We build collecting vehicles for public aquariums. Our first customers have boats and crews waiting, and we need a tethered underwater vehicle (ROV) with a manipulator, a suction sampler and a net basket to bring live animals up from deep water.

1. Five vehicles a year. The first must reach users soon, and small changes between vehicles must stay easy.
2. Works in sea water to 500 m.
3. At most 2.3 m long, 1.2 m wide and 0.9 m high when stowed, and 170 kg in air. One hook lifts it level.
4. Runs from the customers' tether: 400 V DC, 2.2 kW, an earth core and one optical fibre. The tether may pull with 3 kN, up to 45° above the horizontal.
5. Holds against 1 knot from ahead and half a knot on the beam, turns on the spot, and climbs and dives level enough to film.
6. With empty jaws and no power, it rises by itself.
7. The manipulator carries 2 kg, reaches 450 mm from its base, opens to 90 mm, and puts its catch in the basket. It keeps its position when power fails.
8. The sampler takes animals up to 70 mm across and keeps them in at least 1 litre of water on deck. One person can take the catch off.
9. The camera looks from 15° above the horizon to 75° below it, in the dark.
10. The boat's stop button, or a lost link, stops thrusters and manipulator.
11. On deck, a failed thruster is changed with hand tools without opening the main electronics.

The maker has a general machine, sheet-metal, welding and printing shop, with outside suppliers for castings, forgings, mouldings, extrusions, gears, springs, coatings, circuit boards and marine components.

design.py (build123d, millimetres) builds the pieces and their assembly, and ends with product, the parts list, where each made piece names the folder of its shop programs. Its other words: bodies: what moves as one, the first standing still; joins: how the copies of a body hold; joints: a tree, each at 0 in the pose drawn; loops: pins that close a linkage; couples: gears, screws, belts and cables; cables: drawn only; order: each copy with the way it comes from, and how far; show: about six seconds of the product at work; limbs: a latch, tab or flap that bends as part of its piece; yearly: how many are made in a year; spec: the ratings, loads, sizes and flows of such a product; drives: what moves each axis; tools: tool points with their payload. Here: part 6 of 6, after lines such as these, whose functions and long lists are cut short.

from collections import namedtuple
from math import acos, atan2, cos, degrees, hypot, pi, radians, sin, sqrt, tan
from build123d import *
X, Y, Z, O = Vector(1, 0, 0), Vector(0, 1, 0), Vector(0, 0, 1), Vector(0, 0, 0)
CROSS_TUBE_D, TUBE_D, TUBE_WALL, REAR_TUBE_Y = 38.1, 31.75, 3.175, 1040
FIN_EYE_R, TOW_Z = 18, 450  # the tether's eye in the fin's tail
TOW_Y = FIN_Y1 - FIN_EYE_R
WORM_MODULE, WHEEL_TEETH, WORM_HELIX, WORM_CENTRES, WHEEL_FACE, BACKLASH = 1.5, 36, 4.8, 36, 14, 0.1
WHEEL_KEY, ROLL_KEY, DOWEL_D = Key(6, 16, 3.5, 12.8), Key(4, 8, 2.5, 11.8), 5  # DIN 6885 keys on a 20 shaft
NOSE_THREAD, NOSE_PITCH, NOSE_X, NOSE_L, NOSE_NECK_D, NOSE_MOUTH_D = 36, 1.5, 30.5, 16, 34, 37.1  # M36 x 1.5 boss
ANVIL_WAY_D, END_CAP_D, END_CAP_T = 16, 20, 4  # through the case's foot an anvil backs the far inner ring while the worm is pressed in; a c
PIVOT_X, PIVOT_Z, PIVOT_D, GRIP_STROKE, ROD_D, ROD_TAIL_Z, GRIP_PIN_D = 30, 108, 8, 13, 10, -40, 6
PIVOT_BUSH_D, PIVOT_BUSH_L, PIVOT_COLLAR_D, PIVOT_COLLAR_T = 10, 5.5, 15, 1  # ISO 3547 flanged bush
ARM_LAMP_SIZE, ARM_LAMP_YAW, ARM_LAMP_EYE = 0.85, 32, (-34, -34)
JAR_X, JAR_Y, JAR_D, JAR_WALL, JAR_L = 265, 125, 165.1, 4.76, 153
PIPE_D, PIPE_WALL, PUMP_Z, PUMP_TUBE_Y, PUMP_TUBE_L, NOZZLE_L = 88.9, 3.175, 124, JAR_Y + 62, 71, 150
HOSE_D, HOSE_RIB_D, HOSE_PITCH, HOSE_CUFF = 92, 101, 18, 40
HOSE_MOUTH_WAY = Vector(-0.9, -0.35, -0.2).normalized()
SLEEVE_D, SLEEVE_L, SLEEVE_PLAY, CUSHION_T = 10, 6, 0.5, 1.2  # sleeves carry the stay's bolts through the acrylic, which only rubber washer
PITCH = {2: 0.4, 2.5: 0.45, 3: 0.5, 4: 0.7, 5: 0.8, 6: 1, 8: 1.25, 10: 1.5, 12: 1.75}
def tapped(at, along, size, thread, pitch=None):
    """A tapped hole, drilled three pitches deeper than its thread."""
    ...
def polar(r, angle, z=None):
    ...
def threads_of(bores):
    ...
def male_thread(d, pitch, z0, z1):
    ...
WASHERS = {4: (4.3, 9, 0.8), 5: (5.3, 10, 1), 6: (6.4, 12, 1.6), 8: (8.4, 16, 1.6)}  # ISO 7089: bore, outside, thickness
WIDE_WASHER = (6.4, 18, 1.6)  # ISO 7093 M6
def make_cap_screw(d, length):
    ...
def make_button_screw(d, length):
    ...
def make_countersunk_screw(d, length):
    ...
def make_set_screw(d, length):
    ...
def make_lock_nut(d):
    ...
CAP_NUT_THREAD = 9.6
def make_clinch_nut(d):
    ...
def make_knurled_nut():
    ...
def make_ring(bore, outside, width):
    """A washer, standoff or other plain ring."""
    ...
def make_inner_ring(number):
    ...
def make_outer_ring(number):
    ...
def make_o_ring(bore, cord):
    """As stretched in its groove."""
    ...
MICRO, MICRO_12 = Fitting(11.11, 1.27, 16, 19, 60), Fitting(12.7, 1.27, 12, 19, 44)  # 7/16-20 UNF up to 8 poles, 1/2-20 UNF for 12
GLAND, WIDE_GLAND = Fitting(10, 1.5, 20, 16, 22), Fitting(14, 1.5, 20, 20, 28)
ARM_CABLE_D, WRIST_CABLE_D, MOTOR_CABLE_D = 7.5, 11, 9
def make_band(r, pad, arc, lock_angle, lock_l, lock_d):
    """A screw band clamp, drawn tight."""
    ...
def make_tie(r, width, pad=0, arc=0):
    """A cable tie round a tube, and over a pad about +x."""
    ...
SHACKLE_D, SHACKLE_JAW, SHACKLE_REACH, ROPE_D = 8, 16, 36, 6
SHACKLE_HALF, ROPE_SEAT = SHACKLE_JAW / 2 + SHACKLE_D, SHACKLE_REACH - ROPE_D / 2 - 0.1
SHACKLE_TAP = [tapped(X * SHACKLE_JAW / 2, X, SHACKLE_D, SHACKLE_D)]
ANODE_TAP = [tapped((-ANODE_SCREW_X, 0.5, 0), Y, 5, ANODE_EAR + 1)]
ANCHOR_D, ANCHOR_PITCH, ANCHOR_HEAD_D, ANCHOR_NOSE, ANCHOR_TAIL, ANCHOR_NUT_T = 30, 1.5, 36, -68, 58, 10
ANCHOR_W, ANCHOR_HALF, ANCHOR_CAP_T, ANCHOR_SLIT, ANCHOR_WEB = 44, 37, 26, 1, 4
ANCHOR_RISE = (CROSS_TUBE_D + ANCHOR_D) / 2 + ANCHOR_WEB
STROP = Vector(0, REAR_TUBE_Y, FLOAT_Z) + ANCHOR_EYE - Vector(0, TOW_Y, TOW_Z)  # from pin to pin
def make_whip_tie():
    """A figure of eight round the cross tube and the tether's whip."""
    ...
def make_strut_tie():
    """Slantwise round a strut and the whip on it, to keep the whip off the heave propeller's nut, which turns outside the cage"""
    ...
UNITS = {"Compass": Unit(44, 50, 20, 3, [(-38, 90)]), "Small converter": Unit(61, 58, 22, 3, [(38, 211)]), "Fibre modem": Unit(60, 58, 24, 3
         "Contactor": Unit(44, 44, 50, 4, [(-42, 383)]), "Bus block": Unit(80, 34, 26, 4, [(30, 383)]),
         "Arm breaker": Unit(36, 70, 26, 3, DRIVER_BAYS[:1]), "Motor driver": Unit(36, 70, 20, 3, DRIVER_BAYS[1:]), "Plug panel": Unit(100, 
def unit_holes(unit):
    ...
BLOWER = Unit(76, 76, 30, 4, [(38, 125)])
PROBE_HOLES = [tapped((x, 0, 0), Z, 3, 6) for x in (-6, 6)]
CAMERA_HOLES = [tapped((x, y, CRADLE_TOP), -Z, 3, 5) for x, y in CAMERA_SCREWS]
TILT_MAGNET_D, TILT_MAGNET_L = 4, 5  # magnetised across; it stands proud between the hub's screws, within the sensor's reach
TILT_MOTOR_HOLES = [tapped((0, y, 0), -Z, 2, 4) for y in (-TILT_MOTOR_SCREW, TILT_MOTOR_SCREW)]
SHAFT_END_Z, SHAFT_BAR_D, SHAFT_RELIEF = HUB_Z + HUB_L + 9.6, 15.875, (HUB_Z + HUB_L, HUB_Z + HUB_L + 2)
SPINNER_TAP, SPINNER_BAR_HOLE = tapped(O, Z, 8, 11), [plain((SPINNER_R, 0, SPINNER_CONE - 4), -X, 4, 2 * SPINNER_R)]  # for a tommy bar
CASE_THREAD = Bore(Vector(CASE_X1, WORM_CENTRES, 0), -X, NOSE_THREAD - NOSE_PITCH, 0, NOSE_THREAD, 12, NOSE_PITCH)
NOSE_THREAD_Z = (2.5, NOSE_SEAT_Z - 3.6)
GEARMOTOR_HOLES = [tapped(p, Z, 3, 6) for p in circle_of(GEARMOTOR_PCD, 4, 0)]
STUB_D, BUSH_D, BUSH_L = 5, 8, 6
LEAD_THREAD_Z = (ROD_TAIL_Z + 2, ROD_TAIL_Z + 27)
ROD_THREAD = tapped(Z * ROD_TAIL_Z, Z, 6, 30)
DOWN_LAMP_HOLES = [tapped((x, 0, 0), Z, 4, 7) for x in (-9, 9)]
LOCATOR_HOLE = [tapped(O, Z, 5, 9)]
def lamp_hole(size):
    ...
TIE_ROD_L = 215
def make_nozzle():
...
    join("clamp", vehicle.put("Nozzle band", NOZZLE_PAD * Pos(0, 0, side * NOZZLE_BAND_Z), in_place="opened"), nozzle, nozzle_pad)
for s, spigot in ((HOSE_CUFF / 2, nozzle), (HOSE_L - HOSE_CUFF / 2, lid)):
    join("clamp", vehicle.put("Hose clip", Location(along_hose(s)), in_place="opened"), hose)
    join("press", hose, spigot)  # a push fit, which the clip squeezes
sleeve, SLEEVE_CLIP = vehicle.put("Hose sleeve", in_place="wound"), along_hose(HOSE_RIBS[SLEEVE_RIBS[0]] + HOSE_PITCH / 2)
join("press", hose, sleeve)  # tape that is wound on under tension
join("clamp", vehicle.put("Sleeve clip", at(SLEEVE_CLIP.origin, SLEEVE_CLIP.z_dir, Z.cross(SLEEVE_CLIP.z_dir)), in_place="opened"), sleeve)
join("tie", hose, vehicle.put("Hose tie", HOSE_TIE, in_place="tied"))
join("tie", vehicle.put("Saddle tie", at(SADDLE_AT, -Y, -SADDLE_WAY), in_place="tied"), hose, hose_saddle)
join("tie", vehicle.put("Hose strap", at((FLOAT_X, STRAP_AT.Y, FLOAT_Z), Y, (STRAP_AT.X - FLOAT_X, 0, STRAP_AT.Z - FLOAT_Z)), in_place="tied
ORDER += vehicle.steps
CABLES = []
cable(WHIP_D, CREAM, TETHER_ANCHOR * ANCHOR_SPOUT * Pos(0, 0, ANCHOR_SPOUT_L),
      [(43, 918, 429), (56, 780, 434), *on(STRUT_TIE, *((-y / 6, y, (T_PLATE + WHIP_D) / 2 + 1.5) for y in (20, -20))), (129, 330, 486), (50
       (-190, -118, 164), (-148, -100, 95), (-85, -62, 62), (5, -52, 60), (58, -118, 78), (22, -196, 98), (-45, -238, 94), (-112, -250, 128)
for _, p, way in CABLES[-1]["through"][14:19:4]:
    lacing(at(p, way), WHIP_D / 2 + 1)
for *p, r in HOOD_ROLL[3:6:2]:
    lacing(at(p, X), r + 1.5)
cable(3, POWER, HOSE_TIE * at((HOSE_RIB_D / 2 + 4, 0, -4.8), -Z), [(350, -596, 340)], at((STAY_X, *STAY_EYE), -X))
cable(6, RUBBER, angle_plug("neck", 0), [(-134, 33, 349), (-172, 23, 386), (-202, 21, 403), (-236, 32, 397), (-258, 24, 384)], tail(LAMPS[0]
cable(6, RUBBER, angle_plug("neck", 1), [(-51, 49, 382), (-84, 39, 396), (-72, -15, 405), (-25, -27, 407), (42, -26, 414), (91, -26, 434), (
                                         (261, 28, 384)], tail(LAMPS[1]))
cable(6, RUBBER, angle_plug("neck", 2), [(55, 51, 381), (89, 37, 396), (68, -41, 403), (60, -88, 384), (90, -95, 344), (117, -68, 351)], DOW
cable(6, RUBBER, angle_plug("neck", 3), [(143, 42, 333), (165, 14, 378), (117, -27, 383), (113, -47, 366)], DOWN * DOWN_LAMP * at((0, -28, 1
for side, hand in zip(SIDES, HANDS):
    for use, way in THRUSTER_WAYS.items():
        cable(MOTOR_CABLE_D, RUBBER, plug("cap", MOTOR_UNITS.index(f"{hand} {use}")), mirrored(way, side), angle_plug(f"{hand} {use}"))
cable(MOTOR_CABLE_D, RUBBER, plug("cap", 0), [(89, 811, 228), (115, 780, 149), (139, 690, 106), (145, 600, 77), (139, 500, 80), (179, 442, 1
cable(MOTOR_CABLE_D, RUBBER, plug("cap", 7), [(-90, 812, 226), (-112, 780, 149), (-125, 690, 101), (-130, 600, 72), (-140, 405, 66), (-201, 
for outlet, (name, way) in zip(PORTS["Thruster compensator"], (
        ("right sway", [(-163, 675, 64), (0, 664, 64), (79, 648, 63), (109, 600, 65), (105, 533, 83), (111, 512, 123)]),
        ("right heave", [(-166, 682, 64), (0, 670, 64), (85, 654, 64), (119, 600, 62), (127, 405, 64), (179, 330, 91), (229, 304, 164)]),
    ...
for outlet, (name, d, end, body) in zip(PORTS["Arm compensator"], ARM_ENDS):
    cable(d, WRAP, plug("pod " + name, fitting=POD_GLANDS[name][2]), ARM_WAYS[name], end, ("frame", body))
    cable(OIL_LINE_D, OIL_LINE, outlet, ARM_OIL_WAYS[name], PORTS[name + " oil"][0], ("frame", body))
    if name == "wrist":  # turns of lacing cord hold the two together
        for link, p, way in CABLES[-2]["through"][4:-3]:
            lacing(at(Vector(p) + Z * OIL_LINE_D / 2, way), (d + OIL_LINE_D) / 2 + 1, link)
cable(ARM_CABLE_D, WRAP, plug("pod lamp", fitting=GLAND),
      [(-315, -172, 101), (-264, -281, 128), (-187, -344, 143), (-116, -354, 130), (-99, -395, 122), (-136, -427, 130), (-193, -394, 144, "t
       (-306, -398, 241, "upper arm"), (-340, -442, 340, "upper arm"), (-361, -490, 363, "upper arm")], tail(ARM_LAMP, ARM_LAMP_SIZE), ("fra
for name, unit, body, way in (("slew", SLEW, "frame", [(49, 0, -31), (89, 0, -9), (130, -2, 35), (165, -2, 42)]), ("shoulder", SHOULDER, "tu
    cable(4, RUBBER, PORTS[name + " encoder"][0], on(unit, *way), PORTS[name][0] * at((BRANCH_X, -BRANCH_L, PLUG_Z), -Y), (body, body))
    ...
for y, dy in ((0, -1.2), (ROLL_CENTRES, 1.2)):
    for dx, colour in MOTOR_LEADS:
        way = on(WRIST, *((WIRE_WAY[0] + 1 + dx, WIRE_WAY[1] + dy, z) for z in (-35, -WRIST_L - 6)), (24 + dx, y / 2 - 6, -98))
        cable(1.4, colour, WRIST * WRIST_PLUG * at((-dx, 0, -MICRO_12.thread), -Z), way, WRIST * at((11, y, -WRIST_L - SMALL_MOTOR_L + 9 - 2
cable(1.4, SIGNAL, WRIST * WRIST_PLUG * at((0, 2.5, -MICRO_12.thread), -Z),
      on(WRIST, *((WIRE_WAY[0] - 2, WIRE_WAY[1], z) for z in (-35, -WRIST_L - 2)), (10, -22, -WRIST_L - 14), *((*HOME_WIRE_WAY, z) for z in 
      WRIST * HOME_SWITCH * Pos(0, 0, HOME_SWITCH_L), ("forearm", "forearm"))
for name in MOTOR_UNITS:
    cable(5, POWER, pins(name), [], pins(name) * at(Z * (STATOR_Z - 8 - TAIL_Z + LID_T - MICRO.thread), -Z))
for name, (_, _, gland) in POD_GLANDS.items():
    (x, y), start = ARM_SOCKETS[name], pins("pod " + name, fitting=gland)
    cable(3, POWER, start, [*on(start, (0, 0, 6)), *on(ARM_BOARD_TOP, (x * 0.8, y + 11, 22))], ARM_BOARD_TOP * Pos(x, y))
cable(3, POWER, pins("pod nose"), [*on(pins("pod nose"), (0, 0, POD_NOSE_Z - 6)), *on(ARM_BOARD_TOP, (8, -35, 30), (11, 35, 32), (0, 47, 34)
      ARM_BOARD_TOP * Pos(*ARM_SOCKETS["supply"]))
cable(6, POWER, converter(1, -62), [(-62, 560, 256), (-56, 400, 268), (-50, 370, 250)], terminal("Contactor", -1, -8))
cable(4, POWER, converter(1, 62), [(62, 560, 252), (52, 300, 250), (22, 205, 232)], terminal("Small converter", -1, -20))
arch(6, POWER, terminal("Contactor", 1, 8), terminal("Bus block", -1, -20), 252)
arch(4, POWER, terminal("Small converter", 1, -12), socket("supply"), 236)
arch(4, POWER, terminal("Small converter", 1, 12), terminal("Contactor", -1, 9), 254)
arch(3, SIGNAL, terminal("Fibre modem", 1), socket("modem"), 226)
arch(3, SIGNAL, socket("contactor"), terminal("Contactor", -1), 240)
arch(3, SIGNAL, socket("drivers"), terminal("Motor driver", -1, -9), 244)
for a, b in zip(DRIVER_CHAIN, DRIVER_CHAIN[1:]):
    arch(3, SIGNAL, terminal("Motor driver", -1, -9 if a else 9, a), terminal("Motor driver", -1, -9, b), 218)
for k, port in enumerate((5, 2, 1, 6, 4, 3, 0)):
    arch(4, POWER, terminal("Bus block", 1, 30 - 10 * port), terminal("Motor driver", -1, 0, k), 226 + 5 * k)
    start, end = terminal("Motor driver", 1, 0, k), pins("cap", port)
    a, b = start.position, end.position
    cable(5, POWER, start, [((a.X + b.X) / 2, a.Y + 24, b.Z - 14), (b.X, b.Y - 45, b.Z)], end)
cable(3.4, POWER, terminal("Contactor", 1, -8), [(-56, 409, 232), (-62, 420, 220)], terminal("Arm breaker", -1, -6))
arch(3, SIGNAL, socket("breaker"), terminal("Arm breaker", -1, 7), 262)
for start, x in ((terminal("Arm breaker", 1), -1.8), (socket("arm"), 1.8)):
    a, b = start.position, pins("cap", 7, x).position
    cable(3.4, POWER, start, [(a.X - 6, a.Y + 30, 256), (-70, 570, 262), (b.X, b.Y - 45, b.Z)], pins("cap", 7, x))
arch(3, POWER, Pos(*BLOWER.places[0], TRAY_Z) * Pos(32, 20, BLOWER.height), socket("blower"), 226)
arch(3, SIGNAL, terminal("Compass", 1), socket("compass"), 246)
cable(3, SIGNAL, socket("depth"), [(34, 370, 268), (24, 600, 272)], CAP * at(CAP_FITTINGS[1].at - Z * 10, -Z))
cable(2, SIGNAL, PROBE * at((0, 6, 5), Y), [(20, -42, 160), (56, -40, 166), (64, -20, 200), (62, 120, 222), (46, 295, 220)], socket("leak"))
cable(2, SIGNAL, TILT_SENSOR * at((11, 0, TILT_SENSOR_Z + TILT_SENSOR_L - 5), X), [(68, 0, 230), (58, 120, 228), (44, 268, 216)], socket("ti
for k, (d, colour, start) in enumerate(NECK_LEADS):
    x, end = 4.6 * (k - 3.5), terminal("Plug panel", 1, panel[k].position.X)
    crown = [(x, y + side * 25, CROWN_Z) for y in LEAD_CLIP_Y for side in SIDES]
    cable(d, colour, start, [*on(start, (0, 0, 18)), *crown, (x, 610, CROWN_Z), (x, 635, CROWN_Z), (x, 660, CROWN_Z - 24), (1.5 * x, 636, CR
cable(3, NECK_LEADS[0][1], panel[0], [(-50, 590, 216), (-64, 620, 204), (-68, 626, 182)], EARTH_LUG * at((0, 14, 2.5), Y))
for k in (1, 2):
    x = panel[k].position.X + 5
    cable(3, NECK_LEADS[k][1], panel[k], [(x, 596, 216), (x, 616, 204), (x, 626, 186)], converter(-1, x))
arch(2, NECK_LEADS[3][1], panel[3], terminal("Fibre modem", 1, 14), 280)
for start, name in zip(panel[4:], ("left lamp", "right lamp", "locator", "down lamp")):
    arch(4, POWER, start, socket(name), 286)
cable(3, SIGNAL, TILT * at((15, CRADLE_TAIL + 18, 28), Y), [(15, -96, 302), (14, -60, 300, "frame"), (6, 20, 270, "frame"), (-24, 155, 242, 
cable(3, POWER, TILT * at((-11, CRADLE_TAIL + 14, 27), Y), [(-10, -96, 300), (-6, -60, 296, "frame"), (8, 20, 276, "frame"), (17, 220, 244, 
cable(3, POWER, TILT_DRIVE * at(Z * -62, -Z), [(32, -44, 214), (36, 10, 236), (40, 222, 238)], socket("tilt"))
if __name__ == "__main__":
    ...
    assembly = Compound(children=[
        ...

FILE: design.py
        *placed("Cable tie", make_tie(CROSS_TUBE_D / 2, 4.8)),  # Cable tie
        *placed("Whip tie", make_whip_tie()),  # Whip tie
        *placed("Strut tie", make_strut_tie()),  # Strut tie
        *placed("Hose", make_hose()),  # Hose
        *placed("Nozzle", make_nozzle()),  # Nozzle
        *placed("Hose clip", make_band(HOSE_D / 2, 0, 0, 180, 26, 9)),  # Hose clip
        *placed("Hose sleeve", make_hose_sleeve()),  # Hose sleeve
        *placed("Hose tie", make_tie(HOSE_RIB_D / 2, 7.6)),  # Hose tie
        *placed("Saddle tie", make_tie(HOSE_RIB_D / 2, 7.6, SADDLE_H - SADDLE_TUNNEL + 0.1, 7)),  # Saddle tie
        *placed("Sleeve clip", make_band(HOSE_RIB_D / 2 + 3, 0, 0, 0, 26, 9)),  # Sleeve clip
        *placed("Hose strap", make_hose_strap()),  # Hose strap
        *placed("Button screw M3x6", make_button_screw(3, 6)),  # Button screw M3x6
        *placed("Button screw M3x8", make_button_screw(3, 8)),  # Button screw M3x8
        *placed("Button screw M4x8", make_button_screw(4, 8)),  # Button screw M4x8
        *placed("Button screw M4x10", make_button_screw(4, 10)),  # Button screw M4x10
        *placed("Button screw M4x12", make_button_screw(4, 12)),  # Button screw M4x12
        *placed("Button screw M5x25", make_button_screw(5, 25)),  # Button screw M5x25
        *placed("Cap screw M2x6", make_cap_screw(2, 6)),  # Cap screw M2x6
        *placed("Cap screw M3x8", make_cap_screw(3, 8)),  # Cap screw M3x8
        *placed("Cap screw M3x10", make_cap_screw(3, 10)),  # Cap screw M3x10
        *placed("Cap screw M3x14", make_cap_screw(3, 14)),  # Cap screw M3x14
        *placed("Cap screw M3x16", make_cap_screw(3, 16)),  # Cap screw M3x16
        *placed("Cap screw M3x20", make_cap_screw(3, 20)),  # Cap screw M3x20
        *placed("Cap screw M3x30", make_cap_screw(3, 30)),  # Cap screw M3x30
        *placed("Cap screw M4x12", make_cap_screw(4, 12)),  # Cap screw M4x12
        *placed("Cap screw M4x16", make_cap_screw(4, 16)),  # Cap screw M4x16
        *placed("Cap screw M4x45", make_cap_screw(4, 45)),  # Cap screw M4x45
        *placed("Cap screw M5x10", make_cap_screw(5, 10)),  # Cap screw M5x10
        *placed("Cap screw M5x12", make_cap_screw(5, 12)),  # Cap screw M5x12
        *placed("Cap screw M5x16", make_cap_screw(5, 16)),  # Cap screw M5x16
        *placed("Cap screw M5x20", make_cap_screw(5, 20)),  # Cap screw M5x20
        *placed("Cap screw M5x25", make_cap_screw(5, 25)),  # Cap screw M5x25
        *placed("Cap screw M5x35", make_cap_screw(5, 35)),  # Cap screw M5x35
        *placed("Cap screw M6x12", make_cap_screw(6, 12)),  # Cap screw M6x12
        *placed("Cap screw M6x16", make_cap_screw(6, 16)),  # Cap screw M6x16
        *placed("Cap screw M6x20", make_cap_screw(6, 20)),  # Cap screw M6x20
        *placed("Cap screw M6x30", make_cap_screw(6, 30)),  # Cap screw M6x30
        *placed("Cap screw M6x35", make_cap_screw(6, 35)),  # Cap screw M6x35
        *placed("Cap screw M6x50", make_cap_screw(6, 50)),  # Cap screw M6x50
        *placed("Cap screw M6x60", make_cap_screw(6, 60)),  # Cap screw M6x60
        *placed("Cap screw M8x30", make_cap_screw(8, 30)),  # Cap screw M8x30
        *placed("Cap screw M8x35", make_cap_screw(8, 35)),  # Cap screw M8x35
        *placed("Cap screw M8x40", make_cap_screw(8, 40)),  # Cap screw M8x40
        *placed("Cap screw M8x45", make_cap_screw(8, 45)),  # Cap screw M8x45
        *placed("Clinch nut M3", make_clinch_nut(3)),  # Clinch nut M3
        *placed("Clinch nut M4", make_clinch_nut(4)),  # Clinch nut M4
        *placed("Clinch nut M5", make_clinch_nut(5)),  # Clinch nut M5
        *placed("Countersunk screw M5x16", make_countersunk_screw(5, 16)),  # Countersunk screw M5x16
        *placed("Countersunk screw M6x20", make_countersunk_screw(6, 20)),  # Countersunk screw M6x20
        *placed("Inner ring 698", make_inner_ring("698")),  # Inner ring 698
        *placed("Inner ring 608", make_inner_ring("608")),  # Inner ring 608
        *placed("Inner ring 6001", make_inner_ring("6001")),  # Inner ring 6001
        *placed("Inner ring 6004", make_inner_ring("6004")),  # Inner ring 6004
        *placed("Inner ring 6804", make_inner_ring("6804")),  # Inner ring 6804
        *placed("Inner ring 7000", make_inner_ring("7000")),  # Inner ring 7000
        *placed("Knurled nut M5", make_knurled_nut()),  # Knurled nut M5
        *placed("Lock nut M4", make_lock_nut(4)),  # Lock nut M4
        *placed("Lock nut M5", make_lock_nut(5)),  # Lock nut M5
        *placed("Lock nut M6", make_lock_nut(6)),  # Lock nut M6
        *placed("Lock nut M8", make_lock_nut(8)),  # Lock nut M8
        *placed("O-ring 7x1.5", make_o_ring(7, 1.5)),  # O-ring 7x1.5
        *placed("O-ring 30x2", make_o_ring(30, 2)),  # O-ring 30x2
        *placed("O-ring 33x2", make_o_ring(33, 2)),  # O-ring 33x2
        *placed("O-ring 56x2", make_o_ring(56, 2)),  # O-ring 56x2
        *placed("O-ring 60x2", make_o_ring(60, 2)),  # O-ring 60x2
        *placed("O-ring 72x2", make_o_ring(72, 2)),  # O-ring 72x2
        *placed("O-ring 151x3.53", make_o_ring(151, 3.53)),  # O-ring 151x3.53
        *placed("O-ring 222x3.53", make_o_ring(222, 3.53)),  # O-ring 222x3.53
        *placed("O-ring 228x3.53", make_o_ring(228, 3.53)),  # O-ring 228x3.53
        *placed("Outer ring 698", make_outer_ring("698")),  # Outer ring 698
        *placed("Outer ring 608", make_outer_ring("608")),  # Outer ring 608
        *placed("Outer ring 6001", make_outer_ring("6001")),  # Outer ring 6001
        *placed("Outer ring 6004", make_outer_ring("6004")),  # Outer ring 6004
        *placed("Outer ring 6804", make_outer_ring("6804")),  # Outer ring 6804
        *placed("Outer ring 7000", make_outer_ring("7000")),  # Outer ring 7000
        *placed("Set screw M3x4", make_set_screw(3, 4)),  # Set screw M3x4
        *placed("Washer M4", make_ring(*WASHERS[4])),  # Washer M4
        *placed("Washer M5", make_ring(*WASHERS[5])),  # Washer M5
        *placed("Washer M6", make_ring(*WASHERS[6])),  # Washer M6
        *placed("Washer M8", make_ring(*WASHERS[8])),  # Washer M8
    ])

AL, AL_SHEET, STAINLESS, BRONZE, ACETAL = "aluminium 6061-T6", "aluminium 5052-H32", "stainless steel 316", "phosphor bronze", "acetal (POM)"
YELLOW, BLACK, BRIGHT, WHITE = "#f0a21c paint", "black paint", "stainless steel", "white plastic"


def made(material, finish, *names):
    return {name: {"folder": name.lower().replace(" ", "_"), "material": material, "finish": finish} for name in names}


def bought(what, finish, material, grams=None, **more):
    return {"bought": what, "finish": finish, "material": material, **({"grams": grams} if grams else {}), **more}


STANDARDS = {"Cap screw": "ISO4762", "Button screw": "ISO7380", "Countersunk screw": "ISO10642", "Set screw": "ISO4026", "Lock nut": "ISO10511", "Clinch nut": "CLINCH",
             "Knurled nut": "DIN466", "Washer": "ISO7089", "Inner ring": "BEARING", "Outer ring": "BEARING", "O-ring": "ORING"}
PIECES = {
    **made(AL, YELLOW, "Float tube", "Float coupler", "Hull tube", "Front flange", "Rear flange", "Rear cap", "Dome ring", "Fin", "Yoke lug", "Gusset", "Keel", "Wing", "Motor can", "Tail cap"),
    **made(AL, "#d8c22a paint", "Basket rim"),
    **made(AL_SHEET, BLACK, "Float dome", "Long pad", "Short pad", "Can pad", "Nozzle pad", "Strut", "Pump guard"),
    **made("aluminium 6061-T4", BLACK, "Side hoop"),
    **made(AL, BLACK, "Cross tube", "Yoke tab", "Post", "Low cross tube", "Cross member", "Arm beam", "Nose plate", "Surge web", "Pod web", "Float rest", "Pump web",
           "Sway boom", "Saddle web", "Jar shelf", "Hoop core", "Pod can", "Pod cap", "Gear case", "Output cover", "Slim can", "Tall can", "Slim lid", "Tall lid", "Turntable", "Forearm plate", "Wrist block", "Wrist can", "Palm",
           "Palm plate", "Upper arm", "Hose stay", "Nozzle arm", "Hose saddle", "Edge guard", "Slew shoe", "Anchor block", "Anchor cap"),
    **made(AL, "black anodised aluminium", "Finger", "Jaw spacer"),
    **made(AL, "white paint", "Spinner"),
    **made(AL, "aluminium", "Motor plate", "Arm lamp plate"),
    **made(AL_SHEET, "aluminium", "Tray", "Pod shelf"),
    **made(AL_SHEET, "dark grey paint", "Fork"),
    **made(AL_SHEET, "#3f7096 paint", "Cradle"),
    **made(AL_SHEET, "white paint", "Down bracket"),
    **made(STAINLESS, BLACK, "Ballast", "Trim ballast"),
    **made(STAINLESS, BRIGHT, "Motor shaft", "Output shaft", "Roll shaft", "Lead screw", "Bearing spacer", "Pivot post"),
    **made("alloy steel 42CrMo4", "steel", "Worm", "Roll pinion"),
    **made(BRONZE, "bronze", "Roll gear", "Grip rod"),
    **made("brass C360", "brass", "Tilt pinion"),
    **made("phenolic laminate", "#a4502a plastic", "Tilt gear"),
    **made(ACETAL, WHITE, "Lamp clamp", "Clamp cap", "Sand guard", "Pivot washer", "Tray glide"),
    **made(ACETAL, "black plastic", "Tilt stub", "Jar lid"),
    **made("ASA", WHITE, "Left propeller", "Right propeller", "Impeller"),
    **made("PETG", WHITE, "Duct", "Heave cage", "Cage lid"),
    **made("PETG", "black plastic", "Sway duct"),
    **made("acrylic", "clear", "Dome", "Jar", "Jar base", "Pump tube", "Screen", "Nozzle", "Basket side", "Basket wall"),
    **made("rubber EPDM", "black rubber", "Flap"),
    **made("FR4", "green plastic", "Control board", "Arm board"),

    **{name: {"bought": f"{STANDARDS[kind]} {size}", **({"material": "rubber NBR"} if kind == "O-ring" else {} if "ring" in kind else {"material": STAINLESS, "finish": BRIGHT})}
       for name in PLACES for kind, _, size in [name.rpartition(" ")] if kind in STANDARDS and size != "7000"},
    **{f"{ring} ring 7000": bought("angular contact ball bearing 7000 AC, 10x26x8", "steel", "bearing steel 100Cr6", grams) for ring, grams in (("Inner", 7), ("Outer", 12))},
    "Worm wheel": bought(f"throated worm wheel, module {WORM_MODULE}, {WHEEL_TEETH} teeth, one start right hand, bore 20 H7 with keyway", "bronze", BRONZE),
    "Shim": bought("shim rings DIN 988 22x32, picked to measure", "steel", "spring steel"),
    "Wave spring": bought("wave spring washer for a 28 mm bearing, 3 mm free, 40 N at 1.5 mm", "steel", "spring steel", 1),
    "Standoff": {"bought": "STANDOFF M3x8"},
    "Small circlip": bought("circlip DIN 471 8x0.8", "blackened steel", "spring steel"),
    "Shaft circlip": bought("circlip DIN 471 12x1", "blackened steel", "spring steel"),
    "Bore circlip": bought("circlip DIN 472 28x1.2", "blackened steel", "spring steel"),
    "Tilt magnet": {"bought": f"MAGNET {TILT_MAGNET_D}x{TILT_MAGNET_L}"},
    "Encoder magnet": {"bought": "MAGNET 6x3"},
    "Drive pin": bought("ISO2338 3x24", BRIGHT, STAINLESS),
    "Grip pin": bought(f"ISO2338 {GRIP_PIN_D}x45", BRIGHT, STAINLESS),  # cold drawn to 210 HV or more; 235 MPa at the grip's current limit
    "Flange dowel": bought(f"ISO2338 {DOWEL_D}x12", BRIGHT, STAINLESS),
    "Plate dowel": bought("ISO2338 3x12", BRIGHT, STAINLESS),
    "Pinion bush": bought(f"sintered bronze bush {STUB_D}x{BUSH_D}x{BUSH_L}", "bronze", "sintered bronze"),
    "Pivot bush": bought(f"flanged polymer plain bearing {PIVOT_D}x{PIVOT_BUSH_D}x{PIVOT_BUSH_L} for sea water", WHITE, ACETAL),
    "Cap nut": bought("self-locking cap nut DIN 986 M8", BRIGHT, STAINLESS, threads=threads_of([tapped(O, Z, 8, CAP_NUT_THREAD)])),
    "Tie rod": bought(f"ROD M5x{TIE_ROD_L}", BRIGHT, STAINLESS),
    **{name: bought(f"parallel key DIN 6885 A {key.width}x{key.width}x{key.length}", "steel", "steel C45") for name, key in (("Wheel key", WHEEL_KEY), ("Roll key", ROLL_KEY))},
    "Circlip": bought("circlip DIN 471 20x1.2", "blackened steel", "spring steel"),
    "Lip seal 12": bought("rotary shaft seal 12x24x7 with excluder lip and stainless spring", "black rubber", "rubber NBR", 5),
    "Lip seal 24": bought("rotary shaft seal 24x35x7 with excluder lip and stainless spring", "black rubber", "rubber NBR", 8),
    "End cap": bought(f"rubber-covered end cap seal {END_CAP_D}x{END_CAP_T} for a bore H8", "black rubber", "rubber NBR", 3),
    **{name: bought(f"oil pressure compensator 150 cm3, 0.5 bar, with {len(PORTS[name])} outlets for 4 mm line", "black plastic", ACETAL, 620) for name in ("Arm compensator", "Thruster compensator")},
    "Oil nipple": bought("straight tube fitting M5 for 4 mm oil line", BRIGHT, STAINLESS, 5, threads=male_thread(5, 0.8, 0, -6)),
    **{name: bought(what, finish, STAINLESS, grams, threads=male_thread(fitting.size, fitting.pitch, 0, -fitting.thread)) for name, fitting, finish, grams, what in (
        ("Connector", MICRO, "dark grey plastic", 55, "micro circular wet-mate bulkhead connector 7/16-20 UNF with keyed plug and locking sleeve, 4 poles, 10 A"),
        ("Angle connector", MICRO, "dark grey plastic", 60, "low profile wet-mate bulkhead connector 7/16-20 UNF with keyed right-angle plug, 3 poles, 10 A"),
        ("Signal connector", MICRO, "dark grey plastic", 60, "low profile wet-mate bulkhead connector 7/16-20 UNF with keyed right-angle plug moulded on the drive's cable with a branch for its encoder, 2 poles, 10 A"),
        ("Elbow connector", MICRO_12, "grey plastic", 85, "wet-mate bulkhead connector 1/2-20 UNF with keyed right-angle plug, 12 poles, 5 A"))},
    **{name: bought(f"subsea compression cable gland M{fitting.size}x{fitting.pitch} for {d} mm cable, 1000 m", "aluminium", AL, grams, threads=male_thread(fitting.size, fitting.pitch, 0, -fitting.thread))
       for name, fitting, d, grams in (("Cable gland", GLAND, ARM_CABLE_D, 14), ("Wide cable gland", WIDE_GLAND, WRIST_CABLE_D, 26))},
    "Tether socket": bought("right-angle electro-optical tether connector M16, 600 V 10 A", BRIGHT, STAINLESS, 480, threads=male_thread(16, 1.5, 0, -16)),
    "Tether plug": bought("right-angle electro-optical tether connector M16, 600 V 10 A", "black rubber", "rubber CR", 70),
    "Tether anchor": bought("tether termination M30x1.5 with towing eye and power inlet socket, 400 V DC 10 A, 3 kN", "dark grey plastic", STAINLESS, 620,
                            threads=[{"male": True, "d": ANCHOR_D, "pitch": ANCHOR_PITCH, "from": (0, ANCHOR_HALF - 3, ANCHOR_RISE), "to": (0, ANCHOR_TAIL, ANCHOR_RISE)}]),
    "Anchor nut": bought("self-locking bulkhead nut M30x1.5", BRIGHT, STAINLESS, threads=threads_of([tapped(O, Z, ANCHOR_D, ANCHOR_NUT_T, ANCHOR_PITCH)])),
    "Strop": bought("wire rope strop 6 mm with two thimble eyes, 4 kN", BRIGHT, STAINLESS, 90),
    "Shackle": bought("bow of a D shackle 8 mm, 5 kN", BRIGHT, STAINLESS, threads=threads_of(SHACKLE_TAP)),
    "Shackle pin": bought("screw pin of a D shackle 8 mm, moused with wire", BRIGHT, STAINLESS, threads=male_thread(SHACKLE_D, PITCH[SHACKLE_D], SHACKLE_D + 2 - 2 * SHACKLE_HALF, -2 * SHACKLE_HALF)),
    "Shackle spacer": bought("insulating spacer washer 8.4 x 18 x 3", "black plastic", "PA6"),
    "Bolt sleeve": bought(f"spacer sleeve for M6, {SLEEVE_D} x {SLEEVE_L}", BRIGHT, STAINLESS),
    "Rubber washer": bought(f"rubber washer {SLEEVE_D} x {WIDE_WASHER[1]} x {CUSHION_T}", "black rubber", "rubber EPDM"),
    "Wide washer": bought("large washer ISO 7093 M6", BRIGHT, STAINLESS),
    "Leak probe": bought("two-pin leak sensor, 5 V", "black plastic", "PBT-GF30", 8, threads=threads_of(PROBE_HOLES)),
    "Tilt sensor": bought("absolute magnetic angle sensor with foot, 5 V", "black plastic", "PBT-GF30", 15),
    "Home switch": bought("Hall sensor in a 4 mm barrel, 5 V", "black plastic", "PBT-GF30", 1),
    "Lead clip": bought("bonded cable saddle for a 42 mm bundle", WHITE, "PA6", 5),
    "Relief valve": bought("pressure relief and vacuum test valve M10x1", BRIGHT, STAINLESS, 25, threads=male_thread(10, 1, 0, -10)),
    "Depth sensor": bought("piezoresistive depth sensor 60 bar, M10x1, 5 V", BRIGHT, STAINLESS, 25, threads=male_thread(10, 1, 0, -10)),
    "Sealing plug": bought("sealing screw plug M5 with bonded seal", BRIGHT, STAINLESS, 3, threads=male_thread(5, 0.8, 0, -6)),
    **{name: bought("spring-loaded T-bolt band clamp 165 to 175", BRIGHT, STAINLESS, 85, flexible=True) for name in ("Float band", "Saddle band", "Rest band")},
    "Hull band": bought("T-bolt band clamp 250 to 260", BRIGHT, STAINLESS, 110, flexible=True),
    "Can band": bought("worm-drive band clamp 70 to 90", BRIGHT, STAINLESS, 32, flexible=True),
    **{name: bought("worm-drive hose clip 80 to 100", BRIGHT, STAINLESS, 35, flexible=True) for name in ("Hose clip", "Nozzle band")},
    "Sleeve clip": bought("worm-drive hose clip 100 to 120", BRIGHT, STAINLESS, 40, flexible=True),
    **{name: bought("cable tie 4.8 x 250", "black plastic", "PA6", 1.5) for name in ("Cable tie", "Whip tie", "Strut tie")},
    "Rim tie": bought("cable tie 2.5 x 100", "black plastic", "PA6", 0.3),
    **{name: bought("cable tie 7.6 x 380", "black plastic", "PA6", 5) for name in ("Hose tie", "Saddle tie")},
    "Hose strap": bought("cable tie 4.8 x 800", "black plastic", "PA6", 6),
    "Tube insert": bought("vented rubber end plug for 1 1/4 inch tube", "black rubber", "rubber EPDM", 10),
    "Earth lug": bought("crimp ring terminal M4 with serrated lock washer", "tin", "copper", 1),
    "Hose": bought("ribbed polyurethane suction hose, 90 mm bore, with air vents punched in its crown", "#d9d3c8 plastic", "TPU", 1500),
    "Hose sleeve": bought("self-fusing rubber tape, wound as a chafe sleeve", "black rubber", "rubber EPDM", 100),
    "Sling": bought("wire rope lifting bail 6 mm with two swaged strap ends, 7 kN", BRIGHT, STAINLESS, 260),
    "Anode": bought("half of a zinc collar anode for 1 1/4 inch", "zinc", "zinc", 140, threads=threads_of(ANODE_TAP)),
    "Floor mesh": bought("polyethylene mesh, 14 mm", "#5a4c4a plastic", "fabric", 25),
    **{name: bought("knotless netting, 21 mm", "black plastic", "fabric", 4) for name in ("Lip net", "Lip apron", "Side net")},
    **{name: bought("knotless netting, 10 mm", "#8b8d8a plastic", "fabric", 20) for name in ("Hood top", "Hood side", "Hood roll", "Hood tail")},
    "Lamp": bought("underwater lamp 24 V 35 W with cable gland, 500 m", BRIGHT, AL, 560, threads=threads_of(lamp_hole(1))),
    "Lamp glass": bought("underwater lamp 24 V 35 W with cable gland, 500 m", "clear", "glass", 35),
    "Arm lamp": bought("underwater lamp 24 V 20 W with cable gland, 500 m", BRIGHT, AL, 340, threads=threads_of(lamp_hole(ARM_LAMP_SIZE))),
    "Arm lamp glass": bought("underwater lamp 24 V 20 W with cable gland, 500 m", "clear", "glass", 26),
    "Main converter": bought("base-plate cooled DC-DC converter 400 V to 48 V, 2000 W, with input fuse", "aluminium", AL, 1100),
    "Blower": bought("centrifugal blower 76 x 76 x 30, 24 V 5 W", "black plastic", "PBT-GF30", 90, threads=threads_of(unit_holes(BLOWER))),
    "Down lamp": bought("underwater LED lamp 24 V 10 W with cable gland, 500 m", BRIGHT, AL, 190, threads=threads_of(DOWN_LAMP_HOLES)),
    "Locator": bought("acoustic locator beacon 24 V 2 W with right-angle plug", "dark grey plastic", "rubber CR", 120, threads=threads_of(LOCATOR_HOLE)),
    "Camera": bought("HD block camera, 10x zoom, 12 to 24 V 4 W", "dark grey plastic", "ABS", 240, threads=threads_of(CAMERA_HOLES)),
    "Encoder": bought("potted magnetic angle encoder, 12 bit, 5 V, 500 m", BRIGHT, AL, 28),
    **{(use + part).capitalize(): bought(f"frameless brushless motor 64 x 50, 48 V 250 W, {winding}", finish, "electrical steel M270-35A", grams)
       for use, winding in (("", "1.6 N m, 1500 rpm"), ("pump ", "0.8 N m, 3000 rpm")) for part, finish, grams in (("stator", "copper", 800), ("rotor", "steel", 270))},
    **{name + part: bought(what, "steel", "steel C45", grams if not part else 3, **({"threads": threads_of(holes)} if holes and not part else {}))
       for name, what, grams, holes in (("Gearmotor", "planetary gear motor 32 mm for running in oil, 24 V 40 W, 51:1, 1.9 N m", 390, GEARMOTOR_HOLES),
                                        ("Roll motor", "planetary gear motor 22 mm with encoder for running in oil, 24 V 12 W, 370:1, 1.8 N m", 125, None),
                                        ("Grip motor", "planetary gear motor 22 mm with encoder for running in oil, 24 V 12 W, 53:1, 0.35 N m", 115, None),
                                        ("Tilt motor", "gear motor 24 mm with encoder, 24 V 3 W, 300:1, 0.25 N m", 95, TILT_MOTOR_HOLES)) for part in ("", " shaft")},
    **{name: bought(what, finish, AL, grams, threads=threads_of(unit_holes(UNITS[name]))) for name, what, finish, grams in (
        ("Compass", "compass and attitude sensor with three gyros, 24 V 1 W, RS-485", "red plastic", 50),
        ("Plug panel", "panel of keyed, shrouded sockets: 400 V 10 A with earth, fibre coupler, four of 24 V 3 A", "grey plastic", 90), ("Small converter", "DC-DC converter 48 V to 24 V, 400 W", "black plastic", 160),
        ("Fibre modem", "fibre multiplexer for video and serial data, 24 V 5 W", "dark grey plastic", 110), ("Contactor", "two-pole DC contactor 48 V 60 A, coil 24 V", "black plastic", 180),
        ("Arm breaker", "electronic circuit breaker 24 V 8 A, current limiting, with back-up fuse and remote on/off input", "grey plastic", 65),
        ("Bus block", "fused distribution block 48 V, 7 x 15 A", "grey plastic", 125), ("Motor driver", "brushless motor driver 48 V 15 A, RS-485", "blue plastic", 85))},
}
for name in ("Slim can", "Tall can"):
    PIECES[name]["threads"] = male_thread(NOSE_THREAD, NOSE_PITCH, *NOSE_THREAD_Z)

PIECES["Gear case"]["threads"] = threads_of([CASE_THREAD])
PIECES["Lead screw"]["threads"] = male_thread(6, PITCH[6], *LEAD_THREAD_Z)
PIECES["Grip rod"]["threads"] = threads_of([ROD_THREAD])
PIECES["Spinner"]["threads"] = threads_of([SPINNER_TAP])
PIECES["Motor shaft"]["threads"] = male_thread(8, PITCH[8], SHAFT_RELIEF[1], SHAFT_END_Z)
PROPELLERS = [f"{hand} {use}" for use in ("surge", "heave", "sway") for hand in HANDS]
TETHER_PULL, TETHER_RISE = 3000, 45  # the tether's rating, and how steeply it leads to the boat

product = {
    "name": "Collecting ROV with manipulator and suction sampler",
    "yearly": 5,
    "pieces": PIECES,
    "bodies": BODIES,
    "joins": JOINS,
    "joints": JOINTS,
    "couples": COUPLES,
    "loops": LOOPS,
    "limbs": LIMBS,
    "drives": DRIVES,
    "tools": [{"on": "Palm-1", "at": tuple(point(HAND, 0, 0, PIVOT_Z + 110)), "payload_kg": 2}],
    # Rails: 400 V DC 5.5 A from the boat by the tether; 48 V 42 A from the main converter; 24 V 16 A from the small converter; 5 V on each board.
    # Earth: the tether's third core passes the plug panel and ends on a stud in the tray, which is screwed to the hull.
    # Stop: the console's mushroom button opens the tether's supply; without the pilot's signal the control board drops the contactor,
    #   whose two poles cut the 48 V of the seven motor drivers and the 24 V of the arm.
    # Thrusters and pump: 5.5 A, 11 A peak; one 15 A driver each, fused in the bus block, three phases through the rear cap; RS-485 from the control board.
    #   Only one sway unit runs at a time, and it blows outboard. The pilot's mixer keeps the sum under the main converter's 42 A.
    # Arm: 24 V 7.5 A through its own 8 A breaker in the hull, which the control board can switch off alone, and RS-485 to the pod.
    #   The arm board has a 3.6 A bridge for each of the five gear motors (1.7 A, wrist 0.5 A) and the switch of the arm's lamp.
    #   Slew, shoulder and elbow encoders join their motors' cables in the plugs; the worms hold without a brake.
    #   Roll finds its datum at the Hall sensor in the wrist. The grip then shuts on its stop at a third of its current; its bridge limits it to 0.64 A, which is 700 N.
    # Each board has a slow fuse at its inlet, and a fast one for each lamp and for the locator; the lamps are faded in, which keeps their inrush under it.
    # Oil: one compensator feeds the seven motor units and the other the arm's four housings, each by a 4 mm line. They are filled under vacuum, with 1.7 litres in all.
    # Control board: lamps (1.5 A each), down lamp, locator, camera, blower, tilt motor with its angle sensor, compass, leak probe, depth sensor and contactor coil. Video and data go by the modem's fibre.
    "cables": CABLES,
    "order": ORDER,
    "show": [{"move": {**{name: 720 for name in PROPELLERS}, "camera tilt": -55, "shoulder": 57, "elbow": 25, "grip": GRIP_STROKE}, "seconds": 1.8},
             {"light": True, "seconds": 0.4},
             {"move": {"grip": 0, "pump": 720}, "seconds": 0.8},
             {"move": {**{name: 1440 for name in PROPELLERS}, "shoulder": 30, "elbow": 14, "roll": 90}, "seconds": 1.2},
             {"move": {"slew": 92, "roll": 180, "pump": 1440}, "seconds": 1.5},
             {"move": {"grip": GRIP_STROKE}, "seconds": 0.6}],
    "spec": {"grams": 150000, "volts": 400, "watts": 2200, "ip": 68,
             "loads": [{"on": fin, "newtons": TETHER_PULL, "way": tuple(STROP.normalized()), "at": (0, TOW_Y, TOW_Z)},
                       {"on": anchor, "newtons": TETHER_PULL, "way": (0, *polar(1, TETHER_RISE)), "at": tuple(point(TETHER_ANCHOR, 0, ANCHOR_TAIL, ANCHOR_RISE))}],
             "flows": [{"of": "water", "bar": 0.1, "in": tuple(HOSE_MOUTH + HOSE_MOUTH_WAY * (NOZZLE_L - HOSE_CUFF - 10)), "out": (JAR_X + 30, PUMP_TUBE_Y + 12, PUMP_Z), "open": {"flap": 70}, "bore": SCREEN_HOLE - 1}]},
}
